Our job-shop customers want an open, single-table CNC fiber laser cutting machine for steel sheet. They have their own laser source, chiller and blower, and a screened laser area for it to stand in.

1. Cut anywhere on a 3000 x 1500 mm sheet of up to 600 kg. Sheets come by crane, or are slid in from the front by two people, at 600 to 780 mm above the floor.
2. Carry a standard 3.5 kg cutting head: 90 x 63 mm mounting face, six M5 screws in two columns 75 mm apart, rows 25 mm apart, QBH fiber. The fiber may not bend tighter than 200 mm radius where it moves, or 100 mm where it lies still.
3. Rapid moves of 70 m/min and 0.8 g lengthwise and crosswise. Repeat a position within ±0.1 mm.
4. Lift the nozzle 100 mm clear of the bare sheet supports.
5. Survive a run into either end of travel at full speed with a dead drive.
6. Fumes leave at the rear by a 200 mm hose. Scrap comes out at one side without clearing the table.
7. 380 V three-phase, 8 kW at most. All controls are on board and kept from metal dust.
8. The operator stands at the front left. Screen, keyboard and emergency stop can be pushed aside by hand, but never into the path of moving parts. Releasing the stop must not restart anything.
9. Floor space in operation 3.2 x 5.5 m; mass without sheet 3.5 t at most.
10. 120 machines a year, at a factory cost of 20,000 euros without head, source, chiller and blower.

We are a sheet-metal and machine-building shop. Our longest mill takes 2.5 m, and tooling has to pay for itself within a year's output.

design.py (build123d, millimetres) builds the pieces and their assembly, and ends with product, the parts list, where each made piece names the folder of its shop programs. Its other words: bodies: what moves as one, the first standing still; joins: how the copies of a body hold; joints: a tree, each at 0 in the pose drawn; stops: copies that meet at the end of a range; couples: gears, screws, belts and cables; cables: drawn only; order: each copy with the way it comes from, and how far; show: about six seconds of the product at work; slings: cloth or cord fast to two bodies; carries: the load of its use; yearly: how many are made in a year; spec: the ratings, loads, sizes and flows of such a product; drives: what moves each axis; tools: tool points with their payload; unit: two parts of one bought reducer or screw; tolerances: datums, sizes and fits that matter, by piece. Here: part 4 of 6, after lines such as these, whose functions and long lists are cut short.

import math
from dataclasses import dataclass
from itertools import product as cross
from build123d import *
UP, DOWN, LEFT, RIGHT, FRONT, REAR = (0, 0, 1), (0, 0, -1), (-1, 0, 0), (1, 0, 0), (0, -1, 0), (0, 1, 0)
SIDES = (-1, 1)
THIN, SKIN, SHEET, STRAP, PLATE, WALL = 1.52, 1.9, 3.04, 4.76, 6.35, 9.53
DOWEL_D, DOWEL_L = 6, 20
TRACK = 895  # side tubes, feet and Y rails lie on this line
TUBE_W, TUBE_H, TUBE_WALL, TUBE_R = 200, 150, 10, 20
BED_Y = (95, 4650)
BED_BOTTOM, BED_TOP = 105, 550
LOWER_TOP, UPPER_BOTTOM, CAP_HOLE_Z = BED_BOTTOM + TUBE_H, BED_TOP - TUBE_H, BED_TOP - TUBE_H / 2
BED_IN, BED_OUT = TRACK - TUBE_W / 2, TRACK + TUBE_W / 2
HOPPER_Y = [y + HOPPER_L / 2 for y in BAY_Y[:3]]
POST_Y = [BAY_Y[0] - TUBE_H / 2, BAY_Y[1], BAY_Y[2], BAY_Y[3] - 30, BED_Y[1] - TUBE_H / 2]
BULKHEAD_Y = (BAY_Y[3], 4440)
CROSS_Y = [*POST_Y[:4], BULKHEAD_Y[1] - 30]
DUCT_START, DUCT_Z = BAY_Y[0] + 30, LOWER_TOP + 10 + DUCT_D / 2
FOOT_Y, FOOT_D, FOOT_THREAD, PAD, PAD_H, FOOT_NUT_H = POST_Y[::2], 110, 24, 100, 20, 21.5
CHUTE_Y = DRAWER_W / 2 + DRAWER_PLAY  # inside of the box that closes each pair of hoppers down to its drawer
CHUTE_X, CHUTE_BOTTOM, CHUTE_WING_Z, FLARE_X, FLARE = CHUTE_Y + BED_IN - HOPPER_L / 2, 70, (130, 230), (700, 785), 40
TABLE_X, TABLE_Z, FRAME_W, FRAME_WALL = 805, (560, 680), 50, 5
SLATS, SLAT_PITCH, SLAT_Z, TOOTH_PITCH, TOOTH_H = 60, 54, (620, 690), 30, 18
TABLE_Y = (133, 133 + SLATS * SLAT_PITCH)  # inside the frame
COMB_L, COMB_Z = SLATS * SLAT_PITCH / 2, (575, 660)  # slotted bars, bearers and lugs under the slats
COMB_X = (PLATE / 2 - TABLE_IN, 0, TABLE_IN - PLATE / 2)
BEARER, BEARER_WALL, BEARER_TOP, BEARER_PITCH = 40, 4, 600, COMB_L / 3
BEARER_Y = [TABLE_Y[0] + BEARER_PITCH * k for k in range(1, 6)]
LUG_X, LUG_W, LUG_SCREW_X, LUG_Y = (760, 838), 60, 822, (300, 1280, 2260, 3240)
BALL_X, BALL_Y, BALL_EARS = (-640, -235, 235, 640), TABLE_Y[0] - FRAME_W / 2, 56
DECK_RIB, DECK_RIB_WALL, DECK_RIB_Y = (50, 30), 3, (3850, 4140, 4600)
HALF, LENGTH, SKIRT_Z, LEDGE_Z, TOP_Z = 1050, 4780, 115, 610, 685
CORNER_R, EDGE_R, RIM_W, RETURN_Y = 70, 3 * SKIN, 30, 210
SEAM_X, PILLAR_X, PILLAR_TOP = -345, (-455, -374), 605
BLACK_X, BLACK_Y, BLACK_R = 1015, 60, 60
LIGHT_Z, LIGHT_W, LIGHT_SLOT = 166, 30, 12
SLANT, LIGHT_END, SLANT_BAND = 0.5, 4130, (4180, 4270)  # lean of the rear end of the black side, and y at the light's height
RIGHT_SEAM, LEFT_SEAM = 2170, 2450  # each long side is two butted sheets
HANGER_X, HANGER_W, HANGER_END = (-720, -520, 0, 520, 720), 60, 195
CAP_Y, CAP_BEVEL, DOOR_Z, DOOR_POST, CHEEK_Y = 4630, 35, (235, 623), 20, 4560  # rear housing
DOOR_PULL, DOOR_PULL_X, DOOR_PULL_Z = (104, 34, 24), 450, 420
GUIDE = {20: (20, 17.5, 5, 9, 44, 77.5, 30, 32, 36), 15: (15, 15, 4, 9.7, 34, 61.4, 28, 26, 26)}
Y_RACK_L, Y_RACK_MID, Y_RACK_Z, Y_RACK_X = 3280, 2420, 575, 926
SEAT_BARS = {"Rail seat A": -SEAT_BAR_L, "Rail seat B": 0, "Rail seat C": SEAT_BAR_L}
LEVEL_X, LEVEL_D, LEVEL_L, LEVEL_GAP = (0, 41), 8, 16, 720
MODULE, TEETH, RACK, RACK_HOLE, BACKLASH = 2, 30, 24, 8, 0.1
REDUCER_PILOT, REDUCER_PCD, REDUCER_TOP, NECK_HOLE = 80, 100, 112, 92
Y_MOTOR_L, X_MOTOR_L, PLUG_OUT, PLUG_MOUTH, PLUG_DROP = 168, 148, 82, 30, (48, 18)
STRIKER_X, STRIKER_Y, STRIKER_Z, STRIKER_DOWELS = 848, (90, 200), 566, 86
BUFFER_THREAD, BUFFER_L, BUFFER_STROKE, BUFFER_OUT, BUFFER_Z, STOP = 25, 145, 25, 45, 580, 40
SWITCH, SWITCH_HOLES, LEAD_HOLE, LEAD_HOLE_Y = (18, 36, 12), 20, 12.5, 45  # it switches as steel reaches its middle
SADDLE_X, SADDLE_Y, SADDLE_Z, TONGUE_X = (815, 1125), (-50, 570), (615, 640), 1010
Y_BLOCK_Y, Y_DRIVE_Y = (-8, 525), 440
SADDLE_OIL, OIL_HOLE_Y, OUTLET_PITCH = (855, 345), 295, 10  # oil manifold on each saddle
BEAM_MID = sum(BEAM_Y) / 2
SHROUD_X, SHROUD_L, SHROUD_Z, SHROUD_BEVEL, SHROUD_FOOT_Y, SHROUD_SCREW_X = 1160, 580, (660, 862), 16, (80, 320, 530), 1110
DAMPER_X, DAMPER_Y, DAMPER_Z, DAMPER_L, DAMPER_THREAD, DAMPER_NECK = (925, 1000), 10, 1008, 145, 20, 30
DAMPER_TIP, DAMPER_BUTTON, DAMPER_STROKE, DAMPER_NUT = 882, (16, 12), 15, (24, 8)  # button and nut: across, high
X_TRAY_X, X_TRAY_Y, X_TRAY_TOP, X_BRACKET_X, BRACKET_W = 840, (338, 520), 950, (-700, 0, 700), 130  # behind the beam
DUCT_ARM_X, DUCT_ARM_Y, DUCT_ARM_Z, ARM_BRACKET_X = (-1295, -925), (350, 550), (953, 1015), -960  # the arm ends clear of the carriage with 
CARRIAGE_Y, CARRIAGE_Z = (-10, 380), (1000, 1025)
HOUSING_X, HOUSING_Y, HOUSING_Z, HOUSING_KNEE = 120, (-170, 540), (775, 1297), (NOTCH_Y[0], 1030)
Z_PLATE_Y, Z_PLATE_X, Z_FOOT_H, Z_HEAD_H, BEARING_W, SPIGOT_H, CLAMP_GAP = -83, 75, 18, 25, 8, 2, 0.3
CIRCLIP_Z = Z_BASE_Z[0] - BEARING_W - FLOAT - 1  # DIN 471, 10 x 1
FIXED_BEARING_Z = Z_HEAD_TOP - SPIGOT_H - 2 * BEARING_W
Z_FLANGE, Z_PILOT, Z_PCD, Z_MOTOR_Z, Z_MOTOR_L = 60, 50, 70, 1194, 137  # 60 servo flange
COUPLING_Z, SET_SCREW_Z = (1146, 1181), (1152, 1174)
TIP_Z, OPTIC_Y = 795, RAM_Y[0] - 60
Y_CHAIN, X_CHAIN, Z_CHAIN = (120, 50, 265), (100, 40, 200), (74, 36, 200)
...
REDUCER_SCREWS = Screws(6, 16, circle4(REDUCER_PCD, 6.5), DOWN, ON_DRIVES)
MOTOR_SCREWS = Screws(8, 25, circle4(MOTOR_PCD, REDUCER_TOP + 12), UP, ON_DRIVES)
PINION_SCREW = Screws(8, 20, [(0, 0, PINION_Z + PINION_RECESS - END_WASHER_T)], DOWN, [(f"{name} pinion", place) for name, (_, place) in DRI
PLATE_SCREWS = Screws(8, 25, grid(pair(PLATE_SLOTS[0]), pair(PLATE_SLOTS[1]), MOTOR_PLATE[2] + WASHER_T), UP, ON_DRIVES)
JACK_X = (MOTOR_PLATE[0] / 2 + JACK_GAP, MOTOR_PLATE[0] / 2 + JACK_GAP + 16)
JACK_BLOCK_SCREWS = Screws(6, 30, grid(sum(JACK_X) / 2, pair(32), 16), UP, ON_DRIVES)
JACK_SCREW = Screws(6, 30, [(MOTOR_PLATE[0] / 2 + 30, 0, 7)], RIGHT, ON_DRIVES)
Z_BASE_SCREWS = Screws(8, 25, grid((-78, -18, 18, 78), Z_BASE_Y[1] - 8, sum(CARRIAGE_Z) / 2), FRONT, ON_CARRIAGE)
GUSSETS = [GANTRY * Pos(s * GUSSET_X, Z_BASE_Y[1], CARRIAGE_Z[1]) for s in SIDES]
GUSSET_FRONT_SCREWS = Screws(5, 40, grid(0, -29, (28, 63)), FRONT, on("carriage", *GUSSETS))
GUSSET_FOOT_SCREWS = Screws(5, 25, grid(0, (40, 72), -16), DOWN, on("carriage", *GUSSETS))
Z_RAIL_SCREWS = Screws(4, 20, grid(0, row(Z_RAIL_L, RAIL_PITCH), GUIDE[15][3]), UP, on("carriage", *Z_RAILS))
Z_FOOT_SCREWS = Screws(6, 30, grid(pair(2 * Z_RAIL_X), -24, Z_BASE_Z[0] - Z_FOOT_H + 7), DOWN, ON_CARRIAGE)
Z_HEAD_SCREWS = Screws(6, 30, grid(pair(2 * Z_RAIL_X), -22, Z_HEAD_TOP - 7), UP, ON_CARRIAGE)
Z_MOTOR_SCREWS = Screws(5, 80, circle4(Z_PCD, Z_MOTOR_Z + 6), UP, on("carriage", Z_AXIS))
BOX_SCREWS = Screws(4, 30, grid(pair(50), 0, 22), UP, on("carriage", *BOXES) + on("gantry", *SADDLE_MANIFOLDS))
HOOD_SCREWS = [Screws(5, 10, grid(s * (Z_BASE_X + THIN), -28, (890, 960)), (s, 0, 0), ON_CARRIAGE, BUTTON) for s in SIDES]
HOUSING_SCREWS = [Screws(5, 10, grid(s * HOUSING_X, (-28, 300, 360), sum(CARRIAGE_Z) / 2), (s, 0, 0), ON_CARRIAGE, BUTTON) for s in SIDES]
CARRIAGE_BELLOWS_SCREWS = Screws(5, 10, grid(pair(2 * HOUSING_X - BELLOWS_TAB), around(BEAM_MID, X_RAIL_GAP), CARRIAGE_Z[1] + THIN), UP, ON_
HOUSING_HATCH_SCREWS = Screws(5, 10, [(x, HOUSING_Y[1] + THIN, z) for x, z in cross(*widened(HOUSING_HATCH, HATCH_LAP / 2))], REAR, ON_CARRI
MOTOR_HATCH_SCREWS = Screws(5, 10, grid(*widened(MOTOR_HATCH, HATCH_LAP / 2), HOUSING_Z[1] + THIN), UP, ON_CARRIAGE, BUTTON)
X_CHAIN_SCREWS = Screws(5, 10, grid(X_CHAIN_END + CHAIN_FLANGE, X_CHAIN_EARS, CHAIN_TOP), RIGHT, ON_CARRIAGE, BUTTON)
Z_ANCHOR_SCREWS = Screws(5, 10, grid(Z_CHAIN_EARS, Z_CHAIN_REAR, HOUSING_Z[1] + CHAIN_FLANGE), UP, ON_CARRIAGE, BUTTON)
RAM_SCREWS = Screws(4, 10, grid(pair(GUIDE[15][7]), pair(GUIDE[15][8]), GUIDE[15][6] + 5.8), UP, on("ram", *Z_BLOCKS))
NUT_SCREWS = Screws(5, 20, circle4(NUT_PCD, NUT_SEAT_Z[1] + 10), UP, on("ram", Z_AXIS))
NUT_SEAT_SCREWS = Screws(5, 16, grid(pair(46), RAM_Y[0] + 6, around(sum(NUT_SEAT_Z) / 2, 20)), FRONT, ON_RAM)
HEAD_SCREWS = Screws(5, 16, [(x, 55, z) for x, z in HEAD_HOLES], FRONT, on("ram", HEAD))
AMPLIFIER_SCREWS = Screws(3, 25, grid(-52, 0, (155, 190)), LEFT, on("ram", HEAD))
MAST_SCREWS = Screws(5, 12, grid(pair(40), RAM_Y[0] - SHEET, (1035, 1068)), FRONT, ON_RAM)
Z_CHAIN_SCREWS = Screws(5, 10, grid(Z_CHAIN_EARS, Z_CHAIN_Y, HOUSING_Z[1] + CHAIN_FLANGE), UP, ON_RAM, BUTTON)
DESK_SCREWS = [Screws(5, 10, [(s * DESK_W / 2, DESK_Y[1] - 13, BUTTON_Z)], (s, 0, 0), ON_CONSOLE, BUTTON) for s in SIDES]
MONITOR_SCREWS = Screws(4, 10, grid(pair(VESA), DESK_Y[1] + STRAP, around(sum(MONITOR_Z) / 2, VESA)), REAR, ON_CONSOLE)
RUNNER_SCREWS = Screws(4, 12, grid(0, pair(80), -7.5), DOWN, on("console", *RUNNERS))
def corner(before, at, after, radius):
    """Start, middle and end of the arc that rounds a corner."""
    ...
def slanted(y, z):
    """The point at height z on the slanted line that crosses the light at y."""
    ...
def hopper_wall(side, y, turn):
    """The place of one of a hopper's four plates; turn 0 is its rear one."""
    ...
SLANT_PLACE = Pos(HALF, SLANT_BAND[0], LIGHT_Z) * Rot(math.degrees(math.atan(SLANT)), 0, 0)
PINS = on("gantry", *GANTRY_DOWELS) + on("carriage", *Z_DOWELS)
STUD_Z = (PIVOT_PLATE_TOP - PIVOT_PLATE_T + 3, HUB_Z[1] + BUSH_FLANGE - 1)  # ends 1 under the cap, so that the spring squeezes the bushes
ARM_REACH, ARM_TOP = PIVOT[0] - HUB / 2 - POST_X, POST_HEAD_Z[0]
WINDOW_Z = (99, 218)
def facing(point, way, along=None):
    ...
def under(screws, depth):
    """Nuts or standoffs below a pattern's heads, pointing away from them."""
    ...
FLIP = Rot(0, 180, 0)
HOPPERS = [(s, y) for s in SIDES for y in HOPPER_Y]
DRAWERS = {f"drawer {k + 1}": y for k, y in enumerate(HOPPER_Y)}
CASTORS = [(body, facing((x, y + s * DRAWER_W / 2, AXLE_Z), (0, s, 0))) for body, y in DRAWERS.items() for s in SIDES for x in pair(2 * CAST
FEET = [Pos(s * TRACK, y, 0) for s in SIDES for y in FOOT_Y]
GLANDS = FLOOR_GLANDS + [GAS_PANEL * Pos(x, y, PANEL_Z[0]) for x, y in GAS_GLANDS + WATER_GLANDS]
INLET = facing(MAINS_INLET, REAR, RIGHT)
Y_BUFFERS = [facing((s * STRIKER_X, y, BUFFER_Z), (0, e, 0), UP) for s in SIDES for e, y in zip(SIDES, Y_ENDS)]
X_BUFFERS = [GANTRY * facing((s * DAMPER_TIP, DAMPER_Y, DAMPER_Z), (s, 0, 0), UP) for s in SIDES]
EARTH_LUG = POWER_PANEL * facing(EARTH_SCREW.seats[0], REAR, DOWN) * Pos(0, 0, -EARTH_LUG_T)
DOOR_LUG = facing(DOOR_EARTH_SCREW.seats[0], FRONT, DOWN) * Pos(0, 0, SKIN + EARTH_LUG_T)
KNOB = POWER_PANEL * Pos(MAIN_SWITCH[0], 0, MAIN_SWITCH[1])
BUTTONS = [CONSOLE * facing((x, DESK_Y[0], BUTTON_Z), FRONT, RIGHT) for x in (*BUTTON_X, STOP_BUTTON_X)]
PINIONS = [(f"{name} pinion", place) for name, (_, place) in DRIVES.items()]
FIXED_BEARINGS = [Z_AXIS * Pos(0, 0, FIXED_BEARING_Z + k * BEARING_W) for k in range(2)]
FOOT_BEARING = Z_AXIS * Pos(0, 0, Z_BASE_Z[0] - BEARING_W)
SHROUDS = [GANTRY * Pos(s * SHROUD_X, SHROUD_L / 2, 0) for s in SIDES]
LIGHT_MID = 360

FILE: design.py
# The sheet that holds each self-clinching nut, and the nut's place.
CLINCHED = [(sheet, spot) for sheet, screws, depth in (
    ("Chain arm", Y_CHAIN_SCREWS, CHAIN_FLANGE + THIN), ("Chain arm", LID_SCREWS, 2 * THIN), ("Housing top", Z_ANCHOR_SCREWS, CHAIN_FLANGE + THIN),
    ("Housing top", HOUSING_HATCH_SCREWS, 2 * THIN), ("Housing top", MOTOR_HATCH_SCREWS, 2 * THIN), ("Chain mast", Z_CHAIN_SCREWS, CHAIN_FLANGE + SHEET),
    ("Deck", DECK_HATCH_SCREWS, 2 * SHEET)) for spot in under(screws, depth)]

LAYOUT = {
    **dict.fromkeys(["Left lower tube", "Right lower tube", "Left upper tube", "Right upper tube", "Deck", "Beam shield", "Corner block", "Fascia", "Front band", "Soffit", "Light pillar",
                     "Pillar diffuser", "Front panel", "Front diffuser", "Right front panel", "Right rear panel", "Side diffuser", "Rear diffuser", "Side band", "Rear band", "Left front panel",
                     "Left rear panel", "Quarter panel", "Rear cap", "Rear skirt", "Rear door", "Anchor hood", "Feed grommet", "Pivot spacer", "Cabinet floor",
                     "Front guard strip", "Rear guard strip", "Loom grommet"], ON_BED),
    "Front tube": on("bed", Pos(0, POST_Y[0], BED_BOTTOM) * FLIP, Pos(0, POST_Y[0], BED_TOP)),
    "Cross tube": on("bed", *[Pos(0, y, BED_BOTTOM) for y in CROSS_Y[1:]]),
    "Post": on("bed", *[Pos(s * TRACK, y, LOWER_TOP) for s in SIDES for y in POST_Y]),
    "Tube cap": on("bed", *[Pos(s * TRACK, BED_Y[1], z + TUBE_H / 2) * turn for z in (BED_BOTTOM, UPPER_BOTTOM) for s, turn in zip(SIDES, (FLIP, HERE))]),
    "Front bulkhead": on("bed", Pos(0, BULKHEAD_Y[0], 0)),
    "Rear bulkhead": on("bed", Pos(0, BULKHEAD_Y[1], 0)),
    "Lead grommet": on("bed", facing((LEAD_WAY[0], BULKHEAD_Y[1], LEAD_WAY[1]), FRONT)),
    "Switch grommet": on("bed", *LEAD_HOLES, *[facing((s * STRIKER_X, BED_Y[1], CAP_HOLE_Z), REAR) for s in SIDES]),
    **dict.fromkeys([*SEAT_BARS, "Seat resin"], on("bed", *Y_RAILS)),
    "Seat pin": on("bed", *[rail * Pos(pin) for rail in Y_RAILS for pin in SEAT_PINS]),
    "Levelling screw": on("bed", *[rail * Pos(tip) * Pos(0, 0, LEVEL_L) for rail in Y_RAILS for tip in LEVEL_SCREWS]),
    "Foot pad": on("bed", *[foot * Pos(0, 0, BED_BOTTOM) for foot in FEET]),
    "Stop block": on("bed", *Y_STOPS),
    "Boss": [(body, place * FLIP) for body, place in under(PANEL_SCREWS, PANEL_T)],
    "Fume duct": on("bed", Pos(0, 0, DUCT_Z)),
    "Duct cap": on("bed", Pos(0, DUCT_START, DUCT_Z)),
    "Hopper side": on("bed", *[hopper_wall(s, y, -90 * s) for s, y in HOPPERS]),
    "Hopper intake": on("bed", *[hopper_wall(s, y, 90 * s) for s, y in HOPPERS]),
    "Hopper end": on("bed", *[hopper_wall(s, y, turn) for s, y in HOPPERS for turn in (180, 0)]),
    "Chute wall": on("bed", *[Pos(0, y + e * CHUTE_Y, 0) * TURN[e] for y in HOPPER_Y for e in SIDES]),
    "Chute end": on("bed", *[Pos(CHUTE_X, y, 0) for y in HOPPER_Y]),
    "Drawer stop": on("bed", *[Pos(-CHUTE_X, y, 0) * TURN[-1] for y in HOPPER_Y]),
    "Foot": on("bed", *FEET),
    "Foot nut": on("bed", *[foot * Pos(0, 0, BED_BOTTOM - PAD_H - FOOT_NUT_H) for foot in FEET]),
    **dict.fromkeys(["Scrap drawer", "Drawer handle"], [(body, Pos(0, y, 0)) for body, y in DRAWERS.items()]),
    "Castor": CASTORS,
    "Castor nut": [(body, place * Pos(0, 0, -SHEET) * FLIP) for body, place in CASTORS],
    "Table side": on("bed", *[Pos(s * (TABLE_X - FRAME_W / 2), 0, 0) for s in SIDES]),
    "Table front": on("bed", Pos(0, BALL_Y, 0)),
    "Table rear": on("bed", Pos(0, TABLE_Y[1] + FRAME_W / 2, 0)),
    "Bearer": on("bed", *[Pos(0, y, BEARER_TOP) for y in BEARER_Y]),
    "Bearer shield": on("bed", *[Pos(x, y, BEARER_TOP) for y in BEARER_Y for x in pair(COMB_X[2])]),
    "Deck rib": on("bed", *[Pos(0, y, TABLE_Z[1] - SHEET) for y in DECK_RIB_Y]),
    "Deck hatch": on("bed", *DECK_HATCHES),
    "Table lug": on("bed", *[Pos(s * LUG_SCREW_X, y, BED_TOP) * TURN[s] for s in SIDES for y in LUG_Y]),
    "Slotted bar": on("bed", *[Pos(x, TABLE_Y[0] + k * COMB_L, 0) for k in range(2) for x in COMB_X]),
    "Slat": on("bed", *[Pos(0, TABLE_Y[0] + (k + 0.5) * SLAT_PITCH, 0) for k in range(SLATS)]),
    "Ball unit": on("bed", *[Pos(x, BALL_Y, TABLE_Z[1]) for x in BALL_X]),
    **dict.fromkeys(["Corner rim", "Fascia rim"], on("bed", Pos(0, 0, TOP_Z - SKIN))),
    "Corner sill": on("bed", Pos(0, 0, SKIRT_Z)),
    "Fascia hanger": on("bed", *[Pos(x, 0, 0) for x in HANGER_X]),
    "Sill stay": on("bed", *[Pos(x, 0, 0) for x in HANGER_X[:2]]),
    "Loom hook": on("bed", *[Pos(0, y, 0) for y in LOOM_HOOK_Y]),
    "Panel angle": on("bed", Pos(0, 0, BED_TOP), Pos(0, 0, BED_BOTTOM) * FLIP),
    "Slant band": on("bed", SLANT_PLACE),
    "Side tab": on("bed", *SIDE_TABS),
    "Cap end": on("bed", *[Pos(s * (HALF - SKIN / 2), 0, 0) for s in SIDES]),
    "Rear cheek": on("bed", *[Pos(s * (BED_OUT + STRAP / 2), 0, 0) for s in SIDES]),
    "Door post": on("bed", *[Pos(s * (BED_OUT - DOOR_POST / 2), 0, 0) for s in SIDES]),
    "Door pull": on("bed", *[Pos(s * DOOR_PULL_X, LENGTH, DOOR_PULL_Z) for s in SIDES]),
    "Front LED bar": on("bed", facing(((PILLAR_X[1] + BLACK_X - BLACK_R) / 2, BLACK_Y + SKIN, LIGHT_Z), REAR, RIGHT)),
    "Side LED bar": on("bed", *[facing((BLACK_X - SKIN, (RIGHT_SEAM + y) / 2, LIGHT_Z), LEFT, REAR) for y in (RETURN_Y, LIGHT_END)]),
    "Short LED bar": on("bed", facing((sum(PILLAR_X) / 2, SKIN, LIGHT_MID), REAR, UP), facing((BLACK_X - SKIN, *slanted(LIGHT_END, LIGHT_MID)), LEFT, (0, -SLANT, 1))),
    "Front tray": on("bed", Pos(0, TRAY_Y[0], 0)),
    "Rear tray": on("bed", Pos(0, TRAY_Y[1] - TRAY_L, 0)),
    **dict.fromkeys(["Tray bracket", "Tray block"], on("bed", *TRAY_BRACKETS)),
    "Y anchor": on("bed", Pos(Y_CHAIN_X, Y_ANCHOR, Y_CHAIN_Z)),
    "Fiber grommet": on("bed", facing((FIBER_X, TRAY_Y[0], FIBER_Z), FRONT)),
    "Power panel": on("bed", POWER_PANEL),
    "Control panel": on("bed", CONTROL_PANEL),
    "Gas panel": on("bed", GAS_PANEL),
    **{name: screws.on for name, screws in UNIT_SCREWS.items()},
    "Main knob": on("knob", KNOB),
    "Earth lug": on("bed", EARTH_LUG, DOOR_LUG),
    "Earth lock washer": on("bed", EARTH_LUG * FLIP, DOOR_LUG * FLIP),
    "Earth nut": on("bed", DOOR_LUG * Pos(0, 0, EARTH_LUG_T)),
    "Wire duct": on("bed", *WIRE_DUCTS),
    "Fan": on("bed", *FANS),
    "Fan filter": on("bed", *[fan * Pos(0, 0, -STRAP) for fan in FANS]),
    "Gland": on("bed", *[place * Pos(0, 0, PANEL_T) for place in GLANDS]),
    "Gland nut": on("bed", *[place * FLIP for place in GLANDS]),
    "Mains inlet": on("bed", INLET),
    "Inlet nut": on("bed", INLET * Pos(0, 0, -SKIN) * FLIP),
    "Breakout board": on("bed", BOARD_PLACE),
    "Standoff": [(body, place * FLIP) for body, place in under(BOARD_SCREWS, BOARD[2] + STANDOFF_L)],
    "Y rail": on("bed", *Y_RAILS),
    "Y rack": on("bed", *Y_RACKS),
    "Y buffer": on("bed", *Y_BUFFERS),
    "Y buffer nut": on("bed", *[place * Pos(0, 0, BUFFER_OUT + STOP) for place in Y_BUFFERS]),
    "Switch": SWITCH_SCREWS.on[:-2],
    "Z switch": SWITCH_SCREWS.on[-2:],
    "Guide block": BLOCK_SCREWS.on,
    **dict.fromkeys(["Left saddle", "Right saddle", "Beam", "Home cam", "X tray", "Chain arm", "Chain arm lid", "Left end cap", "Right end cap"], ON_GANTRY),
    "Leg": on("gantry", *LEGS),
    "Dowel": [(body, place * Pos(0, 0, -DOWEL_L / 2)) for body, place in PINS[::2]],
    "Diamond pin": PINS[1::2],
    "Saddle manifold": on("gantry", *SADDLE_MANIFOLDS),
    "Striker": on("gantry", *STRIKERS),
    "X rail": on("gantry", *X_RAILS),
    "X rack": on("gantry", X_RACK),
    "Damper bracket": on("gantry", *DAMPER_BRACKETS),
    "Damper pin": on("gantry", *DAMPER_PINS),
    "X buffer": on("gantry", *X_BUFFERS),
    "X buffer nut": on("gantry", *[place * Pos(0, 0, (sum(DAMPER_X) + DAMPER_NECK) / 2 - DAMPER_TIP) for place in X_BUFFERS]),
    "Beam bracket": on("gantry", *BEAM_BRACKETS),
    "X anchor": on("gantry", GANTRY * Pos(X_ANCHOR, X_CHAIN_Y, X_CHAIN_Z) * Rot(0, 0, -90)),
    "Shroud": on("gantry", *[place * TURN[s] for s, place in zip(SIDES, SHROUDS)]),
    "Shroud lid": on("gantry", *[place * Pos(0, 0, SHROUD_Z[1] - THIN / 2) * turn for turn, place in zip((FLIP, HERE), SHROUDS)]),
    "Shroud foot": on("gantry", *SHROUD_FEET),
    **dict.fromkeys(["Motor plate", "Jack block", "Reducer"], ON_DRIVES),
    "Plate washer": under(PLATE_SCREWS, 0),
    "Jack nut": [(body, place * FLIP) for body, place in under(JACK_SCREW, JACK_SCREW.seats[0][0] - JACK_X[1])],
    **dict.fromkeys(["Reducer output", "Pinion"], PINIONS),
    "Pinion washer": under(PINION_SCREW, 0),
    "Reducer input": [(f"{name} rotor", place) for name, (_, place) in DRIVES.items()],
    "Y motor": on("gantry", *Y_MOTORS),
    "Y rotor": [(f"{name} rotor", DRIVES[name][1] * Pos(0, 0, REDUCER_TOP)) for name in ("left", "right")],
    "X motor": on("carriage", X_MOTOR),
    "X rotor": on("cross rotor", X_DRIVE * Pos(0, 0, REDUCER_TOP)),
    **dict.fromkeys(["Carriage plate", "Z base", "Z foot plate", "Z top plate", "Z hood", "Left housing cheek", "Right housing cheek", "Housing top", "Housing hatch", "Motor hatch"], ON_CARRIAGE),
    "Gusset": on("carriage", *GUSSETS),
    "Z rail": on("carriage", *Z_RAILS),
    "Z buffer": on("carriage", *Z_BUFFERS),
    "Z motor mount": on("carriage", Z_AXIS),
    "Z motor": on("carriage", Z_AXIS * Pos(0, 0, Z_MOTOR_Z)),
    "Z rotor": on("z screw", Z_AXIS * Pos(0, 0, Z_MOTOR_Z)),
    **dict.fromkeys(["Ball screw", "Coupling"], on("z screw", Z_AXIS)),
    "Set screw": on("z screw", *[Z_AXIS * facing((flat + 8, 0, z), RIGHT) for flat, z in zip((4, 6), SET_SCREW_Z)]),
    "Bearing nut": on("z screw", Z_AXIS * Pos(0, 0, FIXED_BEARING_Z + 2 * BEARING_W)),
    "Top bearing outer": on("carriage", *FIXED_BEARINGS),
    "Top bearing inner": on("z screw", *FIXED_BEARINGS),
    "Foot bearing outer": on("carriage", FOOT_BEARING),
    "Foot bearing inner": on("z screw", FOOT_BEARING),
    "Circlip": on("z screw", Z_AXIS * Pos(0, 0, CIRCLIP_Z)),
    "Sensor box": on("carriage", BOXES[0]),
    "Oil manifold": on("carriage", BOXES[1]),
    "Carriage anchor": on("carriage", GANTRY * Pos(X_CHAIN_END, X_CHAIN_Y, CHAIN_TOP) * Rot(0, 0, -90) * FLIP),
    "Clinch nut": [spot for _, spot in CLINCHED],
    "Z block": on("ram", *Z_BLOCKS),
    **dict.fromkeys(["Ball nut", "Nut seat"], on("ram", Z_AXIS)),
    **dict.fromkeys(["Ram", "Chain mast"], ON_RAM),
    **dict.fromkeys(["Cutting head", "Ceramic ring", "Nozzle", "Height amplifier"], on("ram", HEAD)),
    "Window drawer": on("ram", *[HEAD * Pos(0, 0, z) for z in WINDOW_Z]),
    "Lens cell": on("lens", HEAD),
    "Y chain": on("bed", Pos(Y_CHAIN_X, Y_BEND, Y_CHAIN_Z + Y_CHAIN[2])),
    "X chain": on("gantry", GANTRY * Pos(X_BEND, X_CHAIN_Y, X_CHAIN_Z + X_CHAIN[2]) * Rot(0, 0, -90)),
    "Z chain": on("carriage", GANTRY * Pos(0, Z_CHAIN_Y + Z_CHAIN[2], Z_BEND) * Rot(90, 0, 0)),
    "Front bellows": on("gantry", *[GANTRY * Pos(s * Y_BELLOWS_X, SADDLE_Y[0], 0) * TURN[-1] for s in SIDES]),
    "Rear bellows": on("gantry", *[GANTRY * Pos(s * Y_BELLOWS_X, SADDLE_Y[1], 0) for s in SIDES]),
    "Beam bellows": on("carriage", *[GANTRY * Pos(s * HOUSING_X, BEAM_MID, 0) * Rot(0, 0, -90 * s) for s in SIDES]),
    **dict.fromkeys(["Pivot plate", "Pivot stud"], on("bed", Pos(*PIVOT))),
    "Pivot cap": on("bed", Pos(*PIVOT, HUB_Z[1] + BUSH_FLANGE)),
    "Cap pin": on("bed", Pos(PIVOT[0] + CAP_PIN_R, PIVOT[1], STUD_Z[1] - CAP_PIN_L / 2)),
    "Disc spring": on("bed", Pos(*PIVOT, HUB_Z[1] + BUSH_FLANGE + PIVOT_CAP_H)),
    "Arm hub": on("console", Pos(*PIVOT)),
    "Friction bush": on("console", Pos(*PIVOT, PIVOT_PLATE_TOP), Pos(*PIVOT, HUB_Z[1] + BUSH_FLANGE) * FLIP),
    **dict.fromkeys(["Arm", "Post head", "Post cap", "Console plate", "Button box", "Monitor", "Screen"], ON_CONSOLE),
    "Arm grommet": on("console", CONSOLE * facing((ARM_REACH - ARM_HOLE, ARM_D / 2, ARM_Z), REAR)),
    "Push button": on("console", *BUTTONS[:-1]),
    "Button nut": on("console", *[place * Pos(0, 0, -SKIN) * FLIP for place in BUTTONS[:-1]]),
    "Stop collar": on("console", BUTTONS[-1]),
    "Stop button": on("console", BUTTONS[-1] * Pos(0, 0, 1)),
    "Stop button nut": on("console", BUTTONS[-1] * Pos(0, 0, -SKIN) * FLIP),
    "Shelf runner": on("console", *RUNNERS),
    "Keyboard": on("console", CONSOLE * Pos(36, -165, SHELF_Z)),
    "Mouse": on("console", CONSOLE * Pos(-135, -172, SHELF_Z)),
}
SCREW_NAMES = {}

for pattern in PATTERNS:
    standing = LAYOUT.setdefault(pattern.piece, [])
    for index, (owner, origin) in enumerate(pattern.on):
        SCREW_NAMES[pattern, index] = [f"{pattern.piece}-{len(standing) + k + 1}" for k in range(len(pattern.spots))]
        standing += [(owner, origin * spot) for spot in pattern.spots]


def names(piece, *numbers):
    return [f"{piece}-{n}" for n in numbers or range(1, len(LAYOUT[piece]) + 1)]


def every(*pieces):
    """The copies of these pieces; a copy's own name passes through."""
    return [copy for piece in pieces for copy in (names(piece) if piece in LAYOUT else [piece])]


def pins(*numbers):
    """The round dowel and the diamond pin of each of these joints."""
    return names("Dowel", *numbers) + names("Diamond pin", *numbers)


def place_of(copy):
    piece, _, number = copy.rpartition("-")
    return LAYOUT[piece][int(number) - 1][1]


def point(place, x=0, y=0, z=0):
    return (place * Pos(x, y, z)).position


def heading(place, way):
    return [round(v, 4) for v in point(place, *way) - place.position]


def copies(name, piece):
    return [place * piece for _, place in LAYOUT[name]]


# ================================================================ joins
def join(kind, some, others):
    return [[a, b, kind] for a in some for b in others]


def join_pairs(kind, some, others):
    return [[a, b, kind] for a, b in zip(some, others, strict=True)]


LOWER, UPPER, BULKHEADS = every("Left lower tube", "Right lower tube"), every("Left upper tube", "Right upper tube"), every("Front bulkhead", "Rear bulkhead")
SEATS = [f"{bar}-{n}" for n in (1, 2) for bar in SEAT_BARS]
# The bed and the table are MIG welded; covers are TIG stitched from behind.
# Diffusers and LED bars sit on adhesive tape, which isn't drawn; grommets are pushed in and held by their rubber
JOINS = [
    *join("weld", LOWER, every("Front tube-1", "Cross tube", "Chute wall", "Cabinet floor")),
    *join("weld", every("Front tube-2", *BULKHEADS), UPPER),
    *join_pairs("weld", every(*BULKHEADS, "Cabinet floor"), names("Cross tube", 3, 4, 4)),
    *join_pairs("weld", names("Tube cap"), LOWER + UPPER),
    *join("weld", names("Fume duct"), every(*BULKHEADS, "Duct cap", "Chute wall")),
    *join_pairs("weld", names("Scrap drawer"), names("Drawer handle")),
    *join("weld", names("Deck"), names("Deck rib")),
    *join("weld", names("Tray block"), UPPER[:1]),
    *join("weld", names("Loom hook"), LOWER[:1]),
    *join("weld", names("Boss")[:8], names("Rear bulkhead")),
    *join("weld", names("Boss")[8:], names("Front bulkhead")),
    *join("weld", names("Pivot spacer"), every(LOWER[0], "Pivot plate")),
    *join("weld", names("Pivot stud"), names("Pivot plate")),
    *join("weld", names("Table side"), every("Table front", "Table rear", "Bearer")),
    *join("weld", names("Corner block"), every("Corner rim", "Corner sill")),
    *join("weld", names("Corner rim"), names("Fascia hanger", 1, 2)),
    *join("weld", names("Corner sill"), names("Sill stay")),
    *join("weld", names("Fascia rim"), names("Fascia hanger", 3, 4, 5) + names("Fascia")),
    *join("weld", names("Front band"), every("Soffit", "Light pillar")),
    *join("weld", names("Front panel"), names("Panel angle")),
    *join("weld", names("Rear band"), names("Slant band")),
    *join("weld", names("Left front panel"), names("Front guard strip")),
    *join("weld", names("Left rear panel"), names("Rear guard strip")),
    *join("weld", names("Quarter panel"), names("Side tab")),
    *join("weld", names("Rear cheek"), every("Rear cap", "Rear skirt")),
    *join("weld", names("Cap end"), names("Rear cap")),
    *join_pairs("weld", names("Door post"), names("Rear cheek")),
    *join("weld", names("Front tray"), every("Tray bracket-1", "Tray bracket-2", "Y anchor", "Anchor hood")),
    *join("weld", names("Rear tray"), names("Tray bracket", 3, 4)),
    *join("weld", names("X tray"), names("Beam bracket", 1, 2, 3) + names("X anchor")),
    *join("weld", names("Chain arm"), names("Beam bracket", 4)),
    *join("weld", names("Housing top"), every("Left housing cheek", "Right housing cheek", "Carriage anchor")),
    *join("weld", names("Arm"), every("Arm hub", "Post head")),
    *join("weld", names("Post head"), every("Post cap", "Console plate")),
    *join("glue", names("Light pillar"), every("Pillar diffuser", "Short LED bar-1")),
    *join("glue", names("Front panel"), every("Front diffuser", "Front LED bar")),
    *join("glue", names("Right front panel"), every("Side diffuser", "Side LED bar-1")),
    *join("glue", names("Right rear panel"), every("Rear diffuser", "Side LED bar-2", "Short LED bar-2")),
    *join("press", names("Standoff"), names("Control panel")),
    *join_pairs("press", names("Clinch nut"), [f"{sheet}-1" for sheet, _ in CLINCHED]),
    *join("press", names("Arm hub"), names("Friction bush")),
    *join("press", names("Pivot stud"), names("Cap pin")),
    *join("press", names("Ball screw"), names("Top bearing inner")),
    *join_pairs("press", names("Pinion"), names("Reducer output")),
    *join_pairs("press", names("Seat pin"), [bar for bar in SEATS for _ in SIDES]),
    *join_pairs("press", names("Damper pin"), [bracket for bracket in names("Damper bracket") for _ in SIDES]),
    *join("press", names("Z base"), pins(7, 8)),
    *join_pairs("press", every("Feed grommet", "Loom grommet", "Fiber grommet", "Arm grommet", "Lead grommet"), every("Left front panel", "Rear cheek-1", "Anchor hood", "Arm", "Rear bulkhead")),
    *join_pairs("press", names("Switch grommet"), [UPPER[hole.position.X > 0] for hole in LEAD_HOLES] + names("Tube cap", 3, 4)),
    *join("press", names("Z foot plate"), names("Foot bearing outer")),
    *join("snap", names("Door pull"), names("Rear door")),
    *join("magnet", names("Fan filter"), names("Cabinet floor")),
    *join("rests", every("Keyboard", "Mouse"), names("Console plate")),
    *join_pairs("rests", names("Bearer shield"), [bearer for bearer in names("Bearer") for _ in SIDES]),
]
for n in range(2):
    JOINS += [
        *join("weld", [LOWER[n], UPPER[n]], names("Post")[5 * n:5 * n + 5]),
        *join("weld", [LOWER[n]], names("Foot pad")[3 * n:3 * n + 3]),
        *join("weld", [UPPER[n]], names("Stop block")[2 * n:2 * n + 2]),
        *join("glue", names("Seat resin", n + 1), [UPPER[n], *SEATS[3 * n:3 * n + 3]]),
        *join("weld", names("Table side", n + 1), names("Table lug")[4 * n:4 * n + 4]),
        *join("weld", names("Slotted bar")[3 * n:3 * n + 3], names("Bearer")[2 * n:2 * n + 3] + names(("Table front", "Table rear")[n])),
        *join("weld", names("Slotted bar")[2 * n::3], names("Table side", n + 1)),
        *join("rests", names("Slat")[n * SLATS // 2:(n + 1) * SLATS // 2], names("Slotted bar")[3 * n:3 * n + 3]),
        *join("weld", names("Shroud", n + 1), names("Shroud lid", n + 1) + names("Shroud foot")[3 * n:3 * n + 3]),
        *join("press", names("Leg", n + 1), pins(2 * n + 1, 2 * n + 2)),
        *join("press", names("Striker", n + 1), pins(5 + n)),
    ]
for n, chute_end in enumerate(every("Drawer stop", "Chute end")):
    chute_walls = names("Chute wall")[2 * (n % 3):][:2]
    JOINS += join("weld", names("Hopper end")[2 * n:2 * n + 2], names("Hopper side", n + 1) + names("Hopper intake", n + 1))
    JOINS += join("weld", names("Hopper side", n + 1), [UPPER[n // 3], chute_end])
    JOINS += join("weld", chute_walls, [chute_end, *names("Hopper intake", n + 1)]) + join_pairs("weld", chute_walls, names("Hopper end")[2 * n:2 * n + 2])
JOINS += join_pairs("weld", names("Hopper intake")[:3], names("Hopper intake")[3:])


# ================================================================ order of assembly
def together(way, travel, *pieces):
    return [{"put": every(*pieces), "from": way, "travel": travel}]


def put(way, travel, *pieces):
    return [step for copy in every(*pieces) for step in together(way, travel, copy)]


def fit(travel, *pieces, way=UP):
    """Each copy comes along its own axis."""
    return [step for copy in every(*pieces) for step in put(heading(place_of(copy), way), travel, copy)]


def screw(screws, *indices):
    return [step for k in indices or range(len(screws.on)) for step in together(heading(screws.on[k][1], screws.way), screws.length + 12, *SCREW_NAMES[screws, k])]


def bench(name, way, travel, *steps, path=None):
    """A group that is built aside and then brought in."""
    return [{"group": name, "steps": sum(steps, [])}, {"put": [f"@{name}"], **({"path": path} if path else {"from": way, "travel": travel})}]


def clinch(sheet):
    return fit(10, *[copy for copy, (holder, _) in zip(names("Clinch nut"), CLINCHED) if holder == sheet])


def panel_steps(index, plate, *extra):
    steps = [put(REAR, 100, plate), *extra]
    for name, unit in UNITS.items():
        if unit[0] is PANELS[index]:
            steps += [together(REAR, 300, name, *(["Main knob"] if name == "Main breaker" else [])), screw(UNIT_SCREWS[name])]
    if PANELS[index] is not GAS_PANEL:
        steps += [together(REAR, 300, *names("Wire duct", 2 * index + 1, 2 * index + 2)), screw(WIRE_DUCT_SCREWS, 2 * index, 2 * index + 1)]
    return bench(plate.lower(), REAR, 400, *steps) + screw(PANEL_SCREWS, index)


def glands(*numbers):
    return fit(40, *names("Gland", *numbers), *names("Gland nut", *numbers))


def leg_steps(n):
    """The pins are pressed into both ends of the leg on the bench."""
    return bench(f"leg {n}", DOWN, 30, put(UP, 30, f"Leg-{n}"), together(DOWN, 30, *pins(2 * n - 1)), together(UP, 30, *pins(2 * n)))


def drive_steps(index, motor, rotor):
    """The drive is lowered beside its rack and jacked into mesh."""
    n, place = index + 1, ON_DRIVES[index][1]
    jack = bench(f"jack {n}", heading(place, RIGHT), 30, screw(JACK_SCREW, index), put(heading(place, LEFT), 30, f"Jack nut-{n}"))
    return put(UP, 60, f"Jack block-{n}") + screw(JACK_BLOCK_SCREWS, index) + bench(
        f"drive {n}", None, None,
        together(UP, 100, f"Reducer-{n}", f"Reducer output-{n}", f"Reducer input-{n}"), put(DOWN, 100, f"Motor plate-{n}"), screw(REDUCER_SCREWS, index),
        put(DOWN, 40, f"Pinion-{n}", f"Pinion washer-{n}"), screw(PINION_SCREW, index), together(UP, 80, motor, rotor), screw(MOTOR_SCREWS, index),
        path=[heading(place, (5, 0, 0)), [0, 0, 450]]) + jack + together(UP, 20, *names("Plate washer")[4 * index:4 * n]) + screw(PLATE_SCREWS, index)


ORDER = sum([
    # the bed
    put(UP, 300, *LOWER, "Front tube-1", "Cross tube"), together(UP, 200, "Post", "Loom hook"), put(UP, 450, *BULKHEADS, "Chute wall", "Chute end", "Drawer stop"),
    put(LEFT, 300, UPPER[0]), put(RIGHT, 300, UPPER[1]), put(REAR, LENGTH, "Fume duct"), put(UP, 300, "Front tube-2", "Duct cap"), together(REAR, 30, "Tube cap"), put(REAR, 450, "Cabinet floor"),
    together(UP, 100, "Stop block"), together(REAR, 80, "Boss"), together(LEFT, 80, "Tray block"), put(DOWN, 40, "Foot pad", "Pivot spacer", "Pivot plate"), put(UP, 100, "Pivot stud"),
    *[bench(f"hopper {n}", UP, 350, put(UP, 300, f"Hopper side-{n}"), fit(50, f"Hopper end-{2 * n - 1}", f"Hopper end-{2 * n}", f"Hopper intake-{n}", way=DOWN)) for n in range(1, 7)],
    *[bench(f"foot {n}", DOWN, 60, put(UP, 100, f"Foot-{n}", f"Foot nut-{n}")) for n in range(1, 7)],
    # the Y guides
    *[bench(f"seat {n + 1}", UP, 100, put(UP, 50, bar), together(UP, 40, *names("Levelling screw")[4 * n:4 * n + 4])) for n, bar in enumerate(SEATS)],
    [{"put": [copy], "in_place": "poured"} for copy in names("Seat resin")], screw(SEAT_SCREWS), together(UP, 60, "Seat pin"),
    together(UP, 60, "Y rail", "Y rack"), screw(Y_RAIL_SCREWS), screw(Y_RACK_SCREWS), put(REAR, 860, *names("Guide block", 1, 2, 3, 4)),
    put(UP, 60, *names("Switch", 1, 2, 3)), screw(SWITCH_SCREWS, 0, 1, 2), fit(20, "Switch grommet"), fit(100, "Y buffer"), fit(70, "Y buffer nut"),
    # electrics and gas
    put(UP, 60, "Fan"), screw(FAN_SCREWS), put(DOWN, 20, "Fan filter"), glands(1, 2, 3), fit(20, "Lead grommet"), put(UP, 350, "Oil pump"),
    [{"put": SCREW_NAMES[UNIT_SCREWS["Oil pump"], 0], "path": [[0, 160, 0], [0, 0, 350]]}],
    panel_steps(0, "Power panel", put(REAR, 20, "Earth lock washer-1", "Earth lug-1"), screw(EARTH_SCREW)), panel_steps(2, "Gas panel", glands(4, 5, 6, 7)),
    panel_steps(1, "Control panel", together(FRONT, 20, "Standoff"), put(REAR, 50, "Breakout board"), screw(BOARD_SCREWS)),
    # end covers
    bench("rear housing", REAR, 300, put(UP, 100, "Rear cheek", "Rear cap"), put(DOWN, 100, "Rear skirt", "Cap end"), put(REAR, 50, "Door post"), fit(250, "Mains inlet", "Inlet nut")),
    screw(CHEEK_SCREWS), screw(LEFT_CHEEK_SCREWS), put(LEFT, 20, "Loom grommet"),
    bench("black front", FRONT, 250, put(REAR, 200, "Front panel", "Panel angle", "Front LED bar"), put(FRONT, 200, "Front diffuser")), screw(FRONT_SILL_SCREWS),
    bench("grey front", FRONT, 250, put(REAR, 250, "Front band", "Soffit"), put(FRONT, 100, "Light pillar", "Pillar diffuser"), put(DOWN, 480, "Short LED bar-1")),
    bench("corner", FRONT, 250, put(UP, 50, "Corner block", "Corner rim"), put(DOWN, 50, "Corner sill"), put(REAR, 60, *names("Fascia hanger", 1, 2), "Sill stay")),
    bench("fascia", UP, 200, put(UP, 50, "Fascia", "Fascia rim"), put(REAR, 60, *names("Fascia hanger", 3, 4, 5))), put(UP, 150, "Beam shield"), screw(FRONT_SCREWS), screw(STAY_SCREWS),
    # the table
    bench("table", UP, 200, put(UP, 150, "Table side", "Table front", "Table rear", "Bearer", "Slotted bar"), together(DOWN, 30, "Table lug")), screw(LUG_SCREWS),
    bench("deck", UP, 200, put(UP, 50, "Deck"), together(DOWN, 140, "Deck rib"), clinch("Deck")), screw(DECK_SCREWS), put(UP, 30, "Deck hatch"), screw(DECK_HATCH_SCREWS),
    together(UP, 100, "Bearer shield"), together(UP, 100, "Slat"), together(UP, 40, "Ball unit"), screw(BALL_SCREWS),
    *[bench(body, RIGHT, 1800, put(UP, 50, f"Scrap drawer-{k + 1}"), put(RIGHT, 30, f"Drawer handle-{k + 1}"),
            fit(30, *names("Castor")[4 * k:4 * k + 4], *names("Castor nut")[4 * k:4 * k + 4])) for k, body in enumerate(DRAWERS)],
    # the gantry
    bench("gantry", UP, 200,
          put(UP, 50, "Beam"), together(UP, 60, "X rail", "X rack"), screw(X_RAIL_SCREWS), screw(X_RACK_SCREWS), put(LEFT, 1100, *names("Guide block", 5, 6, 7, 8)),
          leg_steps(1), leg_steps(2), put(DOWN, 30, "Left saddle", "Right saddle"), screw(LEG_SCREWS),
          together(DOWN, 30, *pins(5, 6)), put(DOWN, 30, "Striker"), screw(STRIKER_SCREWS), put(UP, 30, "Saddle manifold"), screw(BOX_SCREWS, 2, 3),
          put(FRONT, 40, "Damper bracket", "Home cam"), screw(DAMPER_SCREWS), fit(60, "Damper pin"), screw(CAM_SCREWS), fit(110, "X buffer"), fit(60, "X buffer nut")),
    screw(BLOCK_SCREWS, 0, 1, 2, 3), drive_steps(0, "Y motor-1", "Y rotor-1"), drive_steps(1, "Y motor-2", "Y rotor-2"),
    # the carriage with its Z slide
    bench("carriage", UP, 300,
          put(UP, 50, "Carriage plate", "Gusset", "Sensor box", "Oil manifold"), screw(GUSSET_FOOT_SCREWS), screw(BOX_SCREWS, 0, 1), put(DOWN, 30, "Switch-4", "Switch-5"),
          put(FRONT, 60, "Z base"), screw(Z_BASE_SCREWS), screw(GUSSET_FRONT_SCREWS), fit(30, "Switch-6", "Z switch"), screw(SWITCH_SCREWS, 3, 4, 5, 6, 7),
          put(FRONT, 40, "Z rail"), screw(Z_RAIL_SCREWS), put(UP, 220, "Z block"),
          together(DOWN, 30, *pins(7)), together(UP, 30, *pins(8)), put(DOWN, 30, "Z foot plate"), screw(Z_FOOT_SCREWS), together(UP, 20, "Foot bearing outer", "Foot bearing inner"),
          bench("ball screw", UP, 350, together(UP, 50, "Ball screw", "Ball nut"), put(DOWN, 260, "Nut seat"), screw(NUT_SCREWS)), put(DOWN, 20, "Circlip"),
          put(UP, 80, "Z top plate"), screw(Z_HEAD_SCREWS), fit(20, "Z buffer"), *[together(UP, 60, f"Top bearing outer-{n}", f"Top bearing inner-{n}") for n in (1, 2)],
          put(UP, 80, "Bearing nut", "Z motor mount", "Coupling"), together(UP, 50, "Z motor", "Z rotor"), screw(Z_MOTOR_SCREWS), fit(30, "Set screw"),
          put(FRONT, 40, "Ram"), screw(RAM_SCREWS), screw(NUT_SEAT_SCREWS), bench("mast", FRONT, 40, put(UP, 50, "Chain mast"), clinch("Chain mast")), screw(MAST_SCREWS)),
    screw(BLOCK_SCREWS, 4, 5, 6, 7), drive_steps(2, "X motor", "X rotor"),
    together(FRONT, 80, "Cutting head", "Lens cell", "Window drawer", "Ceramic ring", "Nozzle"), screw(HEAD_SCREWS), put(LEFT, 60, "Height amplifier"), screw(AMPLIFIER_SCREWS),
    # side covers
    bench("right front", RIGHT, 120, put(RIGHT, 50, "Right front panel", "Side diffuser"), put(LEFT, 80, "Side LED bar-1")),
    bench("right rear", RIGHT, 120, put(RIGHT, 50, "Right rear panel", "Rear diffuser"), put(LEFT, 80, "Side LED bar-2", "Short LED bar-2")), screw(SILL_SCREWS),
    put(RIGHT, 120, "Side band"), bench("rear band", RIGHT, 120, put(DOWN, 50, "Rear band", "Slant band")), screw(BAND_SCREWS),
    bench("left front", LEFT, 0, put(RIGHT, 80, "Left front panel", "Front guard strip"), path=[[-30, 0, 0], [0, 0, 60], [-120, 0, 0]]),
    bench("left rear", LEFT, 120, put(RIGHT, 80, "Left rear panel", "Rear guard strip")),
    bench("quarter", RIGHT, 120, put(LEFT, 80, "Quarter panel", "Side tab")), screw(GUARD_SCREWS), screw(TAB_SCREWS), put(LEFT, 20, "Feed grommet"),
    bench("front tray", LEFT, 60, put(UP, 150, "Front tray", "Y anchor", "Anchor hood"), put(DOWN, 50, *names("Tray bracket", 1, 2))),
    bench("rear tray", LEFT, 60, put(DOWN, 50, "Rear tray", *names("Tray bracket", 3, 4))), screw(TRAY_SCREWS),
    # bellows, trays, covers and chains of the gantry
    put(UP, 100, "Front bellows", "Rear bellows", "Beam bellows"), *map(screw, (BED_BELLOWS_SCREWS, SADDLE_BELLOWS_SCREWS, BEAM_BELLOWS_SCREWS, CARRIAGE_BELLOWS_SCREWS)),
    bench("x tray", REAR, 300, put(UP, 130, "X tray", "X anchor"), put(DOWN, 30, *names("Beam bracket", 1, 2, 3))),
    bench("chain arm", UP, 120, put(DOWN, 30, "Chain arm", "Beam bracket-4"), clinch("Chain arm")), screw(BEAM_BRACKET_SCREWS),
    put(FRONT, 220, "Z hood"), *map(screw, HOOD_SCREWS),
    bench("housing", UP, 700, put(DOWN, 300, "Housing top", "Carriage anchor"), clinch("Housing top"), put(LEFT, 50, "Left housing cheek"), put(RIGHT, 50, "Right housing cheek")),
    *map(screw, HOUSING_SCREWS),
    *[bench(f"shroud {n}", (s, 0, 0), 160, put(UP, 30, f"Shroud-{n}", f"Shroud lid-{n}"), together(DOWN, 40, *names("Shroud foot")[3 * n - 3:3 * n])) for n, s in zip((1, 2), SIDES)], screw(SHROUD_SCREWS),
    put(LEFT, 140, "Left end cap"), put(RIGHT, 140, "Right end cap"), *map(screw, END_CAP_SCREWS),
    put(REAR, 100, "Y chain"), [{"put": names("X chain"), "path": [[200, 0, 0], [0, 0, 300]]}], put(UP, 150, "Z chain"),
    *map(screw, (Y_ANCHOR_SCREWS, Y_CHAIN_SCREWS, Z_ANCHOR_SCREWS, Z_CHAIN_SCREWS)), *[put(RIGHT, 400, *SCREW_NAMES[screws, 0]) for screws in (X_ANCHOR_SCREWS, X_CHAIN_SCREWS)],
    fit(20, "Fiber grommet"), put(UP, 80, "Chain arm lid"), screw(LID_SCREWS), put(REAR, 30, "Housing hatch"), screw(HOUSING_HATCH_SCREWS), put(UP, 30, "Motor hatch"), screw(MOTOR_HATCH_SCREWS),
    # the console
    bench("arm", UP, 120, put(LEFT, 40, "Arm hub", "Arm"), put(UP, 30, "Post head", "Post cap"), put(FRONT, 30, "Console plate"), put(DOWN, 20, "Shelf runner"), screw(RUNNER_SCREWS),
          fit(40, "Friction bush", way=DOWN), screw(STOP_SCREW), fit(20, "Arm grommet")), put(UP, 30, "Cap pin", "Pivot cap", "Disc spring"), screw(PIVOT_SCREW),
    bench("button box", FRONT, 200, put(FRONT, 30, "Button box"), fit(40, "Push button", "Button nut", "Stop collar", "Stop button", "Stop button nut")), *map(screw, DESK_SCREWS),
    together(FRONT, 40, "Monitor", "Screen"), screw(MONITOR_SCREWS), put(FRONT, 130, "Keyboard", "Mouse"),
    bench("door", REAR, 100, put(REAR, 60, "Rear door", "Door pull"), screw(DOOR_EARTH_SCREW), put(FRONT, 30, "Earth lock washer-2", "Earth lug-2", "Earth nut")), screw(DOOR_SCREWS),
], [])


# ================================================================ cables and hoses
POWER, SIGNAL, FIBER, GAS, WATER, OIL = (9, "black rubber"), (6, "dark grey plastic"), (7, "yellow plastic"), (8, "black plastic"), (6, "blue plastic"), (4, "white plastic")
WIRE, LEAD, EARTH = (5, "black plastic"), (3.5, "black plastic"), (4, "green plastic")
MAINS, CORE, FEED = (12, "black rubber"), (4.2, "black plastic"), (8, "grey plastic")  # 5 x 4 mm2; a single core of 4 mm2; 4 x 1.5 mm2


def cable(kind, *legs):
    """A line through corners, each leg (body, place, corners). A corner bends at 3.2 diameters, or at its fourth number."""
    d, finish = kind
    stops = [(body, point(place, *c[:3]), c[3] if len(c) > 3 else 3.2 * d) for body, place, corners in legs for c in corners]
    stops[1:-1] = [b for a, b, c in zip(stops, stops[1:], stops[2:]) if (b[1] - a[1]).get_angle(c[1] - b[1]) > 1]
    through = [(stops[0][0], stops[0][1], stops[1][1] - stops[0][1])]
    for (_, before, _), (body, at, radius), (next_body, after, _) in zip(stops, stops[1:], stops[2:]):
        start, middle, end = corner(before, at, after, radius)
        through += [(body, start, at - before)] * ((start - through[-1][1]).length > 0.5) + [(body, middle, end - start), (next_body, end, after - at)]
    through.append((stops[-1][0], stops[-1][1], stops[-1][1] - stops[-2][1]))
    return {"d": d, "finish": finish, "through": [[body, [round(v, 2) for v in at], [round(v, 4) for v in way.normalized()]] for body, at, way in through]}


def lane_z(lane):
    return LOOM_Z + LANE * lane


def lane_y(lane):
    return X_CHAIN_Y + LANE * (lane - 2.5)


def lane_x(lane):
    """Where a lane turns after it has left the X chain."""
    return X_CHAIN_END - 31 - 9 * lane


def y_chain_legs(lane, layer, turn_y, start=None):
    """Forward behind the left panels, out to the Y chain, and through it into the chain arm. Eight lanes lie side by side, in two layers."""
    x, feed, r = Y_CHAIN_X + LANE * (lane - 3.5), sum(FEED_Y) / 2 + LANE * (lane - 3.5), Y_CHAIN[2] - layer
    wall, low = LOOM_X + layer, Y_CHAIN_Z + layer
    return [("bed", HERE, [(wall, start or LOOM_Y - layer, lane_z(lane)), (wall, feed, lane_z(lane)), (wall, feed, low), (x, feed, low), (x, Y_BEND + r, low, r), (x, Y_BEND + r, low + 2 * r, r)]),
            ("gantry", GANTRY, [(x, turn_y, low + 2 * r)])]


def into_x_tray(y, layer):
    """Down from the chain arm's end into the X tray, under the carriage's reach."""
    return [(DUCT_ARM_X[1], y, Y_CHAIN_Z + 2 * Y_CHAIN[2] - layer, FIBER_R), (DUCT_ARM_X[1] + 260, y, X_CHAIN_Z - layer, FIBER_R)]


def x_tray_legs(lane, layer, turn_x):
    """Along the X tray and through the X chain into the carriage's housing."""
    y, r, low = lane_y(lane), X_CHAIN[2] + layer, X_CHAIN_Z - layer
    return [("gantry", GANTRY, [(X_BEND + r, y, low, r), (X_BEND + r, y, low + 2 * r, r)]), ("carriage", GANTRY, [(turn_x, y, low + 2 * r)])]


def x_chain_legs(lane, layer, turn_x, start=None):
    return [*y_chain_legs(lane, layer, lane_y(lane), start), ("gantry", GANTRY, into_x_tray(lane_y(lane), layer)), *x_tray_legs(lane, layer, turn_x)]


def head_line(kind, source, lane, layer, x, tail, start=None):
    """Through all three chains, at x in the last one, and down to the head."""
    r, rear, front = Z_CHAIN[2] + layer, Z_CHAIN_REAR + layer, Z_CHAIN_Y - layer
    return cable(kind, *source, *x_chain_legs(lane, layer, lane_x(lane), start),
                 ("carriage", GANTRY, [(lane_x(lane), 344 - 14 * lane, CHAIN_TOP + layer), (x, rear, CHAIN_TOP + layer), (x, rear, Z_BEND + r, r), (x, front, Z_BEND + r, r)]),
                 ("ram", GANTRY, [(x, front, HOUSING_Z[1] - 22)]), ("ram", HEAD, tail))


def fiber_line():
    """Bends at 200 or more in the chains and at FIBER_R where it lies still; in the housing it loops down and up to reach the Z chain."""
    y, low, top, loop = lane_y(FIBER_LANE), Y_CHAIN_Z + LAYER, CHAIN_TOP + LAYER, CHAIN_TOP + LAYER - 2 * FIBER_R
    ry, rx, rz = Y_CHAIN[2] - LAYER, X_CHAIN[2] + LAYER, Z_CHAIN[2] + LAYER
    down, up, front = (12 - HOUSING_X, y + 12), (23, Z_CHAIN_REAR + LAYER), Z_CHAIN_Y - LAYER
    on_bed = [(TRAY_Y[0] - 5, FIBER_Z), (TRAY_Y[0] + 30, FIBER_Z, FIBER_R), (Y_ANCHOR - 30, low, FIBER_R), (Y_BEND + ry, low, ry), (Y_BEND + ry, low + 2 * ry, ry)]
    return cable(FIBER, ("bed", HERE, [(FIBER_X, *c) for c in on_bed]),
                 ("gantry", GANTRY, [(FIBER_X, y, low + 2 * ry, FIBER_R), *into_x_tray(y, LAYER), (X_BEND + rx, y, top - 2 * rx, rx), (X_BEND + rx, y, top, rx)]),
                 ("carriage", GANTRY, [(HOUSING_X, y, top, FIBER_R), (*down, top, FIBER_R), (*down, loop, FIBER_R), (*up, loop, FIBER_R), (*up, Z_BEND + rz, rz), (0, front, Z_BEND + rz, rz)]),
                 ("ram", HEAD, [(0, front - OPTIC_Y, 475, FIBER_R), (0, 0, 427.5, FIBER_R), (0, 0, 400)]))


def from_drive(copy, lane, layer):
    x = place_of(copy).position.X - 15 * layer / LAYER
    return ("bed", HERE, [(x, PANEL_FACE + UNITS["Servo drive"][3], lane_z(lane)), (x, LOOM_Y - layer, lane_z(lane))])


def water_line(gland, lane, layer, x, fitting_x):
    """From the gas panel's shelf straight out to the loom, so that no water passes the cabinet."""
    source = [("bed", GAS_PANEL, grid(*gland, (PANEL_Z[0] - 10, lane_z(lane))))]
    return head_line(WATER, source, lane, layer, x, grid(fitting_x, 22, (330, 272)), point(GAS_PANEL, *gland).Y)


def plug(name):
    return point(BOARD_PLACE, *BOARD_PLUGS[name], BOARD[2])


def terminal(copy, x, track, duct=0):
    """From a unit's terminal, x beside its middle, or from the board's plug x, into one of a wire duct's 18 tracks."""
    at, piece = place_of(copy).position, copy.rpartition("-")[0]
    y, z = PANEL_FACE + 52 - 8 * (track // 3), WIRE_DUCT_Z[duct] + 10 * (track % 3 - 1)
    if piece == "Breakout board":
        at = plug(x)
        return [tuple(at), (at.X, y, at.Z), (at.X, y, z)]
    return [(at.X + x, y, at.Z + math.copysign(UNITS[piece][2] / 2, z - at.Z)), (at.X + x, y, z)]


def wire(kind, track, a, ax, b, bx, duct=0):
    return cable(kind, ("bed", HERE, terminal(a, ax, track, duct) + terminal(b, bx, track, duct)[::-1]))


def out_of_duct(copy, x, track, drop_x, z, y=LOOM_Y + LAYER):
    """Leaves the upper wire duct by its open front, and drops to a height."""
    _, duct_y, duct_z = terminal(copy, x, track)[-1]
    return [("bed", HERE, [*terminal(copy, x, track), (drop_x, duct_y, duct_z), (drop_x, y, duct_z), (drop_x, y, z)])]

def console_line(copy, x, track, e, tail):
    """Forward under the loom, into the arm beside its hub, and up inside it; e sets the lines apart."""
    z, wall, y, hole_x = LOOM_Z - 22 + e, -BED_OUT - 18 + e, CONSOLE_LINES_Y - e, ARM_REACH - ARM_HOLE
    return cable(WIRE, *out_of_duct(copy, x, track, -765 - e, z, LOOM_Y + 22),
                 ("bed", HERE, [(wall, LOOM_Y + 22, z), (wall, y, z), (wall, y, ARM_Z - 12 + e), (-HALF - 40, y, ARM_Z - 12 + e), (POST_X + hole_x, y, ARM_Z + e)]),
                 ("console", CONSOLE, [(hole_x, 0, ARM_Z + e), (e, 0, ARM_Z + e, ARM_R - e), (e, 0, tail[0][2]), *tail]))


def gas_bay_line(copy, name, e):
    """From the breakout board, through the rear bulkhead's grommet, to a valve's coil or the top of the pump; e sets the lines apart."""
    start, at = plug(name), place_of(copy).position
    _, _, h, depth, _ = UNITS[copy.rpartition("-")[0]]
    out, up = (depth / 2, h / 2) if name == "oil" else (depth + COIL_L / 2, COIL_D / 2)
    x, y, z = LEAD_WAY[0], PANEL_FACE + 78 + e, LEAD_WAY[1] + e
    return cable(LEAD, ("bed", HERE, [tuple(start), (start.X, y, start.Z), *grid(135, y, (start.Z, z)), (x, y, z), *grid((x, at.X), at.Y + 300, z), *grid(at.X, at.Y + out, (z, at.Z + up))]))


def port(copy, way, run=0):
    """A valve's upper (1) or lower (-1) port, and a point straight out from it."""
    _, _, h, depth, _ = UNITS[copy.rpartition("-")[0]]
    return [tuple(point(place_of(copy), 0, depth / 2, way * (h / 2 + out))) for out in (0, run)]


def y_switch_line(number, name, z):
    """Down into the upper tube, out through its cap, and to the breakout board."""
    end, x, y = plug(name), Y_SWITCHES[number].position.X, LOOM_Y - 30
    return cable(LEAD, ("bed", Y_SWITCHES[number], [(0, SWITCH[1] / 2, 9), *grid(0, LEAD_HOLE_Y, (9, z - BED_TOP))]), ("bed", HERE, [(x, y, z), (end.X, y, z), (end.X, y, end.Z), tuple(end)]))


def saddle_oil_lines(side):
    """From a saddle's manifold down through the saddle: to its two guide blocks, and over the rack's teeth where they meet the pinion."""
    z, nose, teeth = SADDLE_Z[0] - 8, GUIDE[20][5] / 2, Y_RACK_X + RACK - MODULE
    ends = [grid(TRACK, (OIL_HOLE_Y - 65, Y_BLOCK_Y[0] + nose), z), grid(TRACK, (OIL_HOLE_Y + 55, Y_BLOCK_Y[1] - nose), z), grid(teeth, (OIL_HOLE_Y, Y_DRIVE_Y - 45), z)]
    lines = []
    for k, end in enumerate(ends, -1):
        x = SADDLE_OIL[0] + k * OUTLET_PITCH
        corners = [*grid(x, (SADDLE_OIL[1] - 24, OIL_HOLE_Y), SADDLE_Z[1] + 11), (x, OIL_HOLE_Y, z), *end]
        lines.append(cable(OIL, ("gantry", GANTRY, [(side * x, *rest) for x, *rest in corners])))
    return lines


def manifold_riser(side, port, y, z):
    """From a port in the back of a saddle's manifold, rearward to y and up to z."""
    x = side * (SADDLE_OIL[0] + port * OUTLET_PITCH)
    return [*grid(x, (SADDLE_OIL[1] + 18, y), SADDLE_Z[1] + 11), (x, y, z)]


def behind_plate(x, z=CARRIAGE_Z[0] - 6):
    """From under the carriage plate, round its rear edge, to the sensor box or the oil manifold."""
    return [(x, CARRIAGE_Y[1] + 20, z), (x, CARRIAGE_Y[1] + 20, BOX_Z), (x, BOX_REAR, BOX_Z)]


def over_plate(x, z, port):
    """From the Z slide, past the X drive, to a port of the sensor box."""
    return [(x, 285, z), (x, 285, z - 75), (port, 285, z - 75), (port, 285, BOX_Z), (port, BOX_REAR - 42, BOX_Z)]


BOX_Z, BOX_REAR, SENSOR_DROP_X = CARRIAGE_Z[1] + 11, 363, X_CHAIN_END - 25
LED_X, BUTTON_BACK, BEHIND_BUTTONS = BLACK_X - SKIN - 5, DESK_Y[0] + BUTTON_DEPTH, DESK_Y[1] - 7
ARM_LINES_Z, UNDER_TRAY_Z = Y_CHAIN_Z + 2 * Y_CHAIN[2], X_TRAY_Z - PLATE - 3
CABLES = []
for line, layer, drop in zip((POWER, SIGNAL), (LAYER, -LAYER), PLUG_DROP):
    plug_y, plug_z, arm_z = Y_DRIVE_Y + PLUG_OUT, SADDLE_Z[1] + REDUCER_TOP + Y_MOTOR_L - drop, ARM_LINES_Z - layer
    mouth, beside = (-PLUG_MOUTH, PLUG_OUT, Y_MOTOR_L - drop), X_TRAY_Y[1] - 20
    down_x = lane_x(0) - LAYER + layer
    CABLES += [
        cable(line, from_drive("Servo drive-1", 7, layer), *y_chain_legs(7, layer, plug_y), ("gantry", GANTRY, grid(-1085 - layer, plug_y, (arm_z, plug_z))), ("gantry", Y_MOTORS[0], [mouth])),
        cable(line, from_drive("Servo drive-2", 6, layer), *y_chain_legs(6, layer, beside),
              ("gantry", GANTRY, [*into_x_tray(beside, layer), (700, beside, X_CHAIN_Z - layer), (780, beside, plug_z), (X_TRAY_X + 10, beside, plug_z), (905, plug_y, plug_z)]), ("gantry", Y_MOTORS[1], [mouth])),
        cable(line, from_drive("Servo drive-3", 0, -layer), *x_chain_legs(0, -layer, down_x),
              ("carriage", GANTRY, [(down_x, lane_y(0), 1150 + layer), (PLUG_OUT, 330 - layer, 1150 + layer)]),
              ("carriage", X_MOTOR, grid((-75, -PLUG_MOUTH), PLUG_OUT, X_MOTOR_L - drop))),
        cable(line, from_drive("Z servo drive-1", 4, layer), *x_chain_legs(4, layer, lane_x(4)), ("carriage", Z_AXIS, [(x, y, CHAIN_TOP + layer) for x, y in ((lane_x(4), 110), (-80, 60), (-80, 0), (-44, 0))])),
    ]
CABLES += [
    fiber_line(),
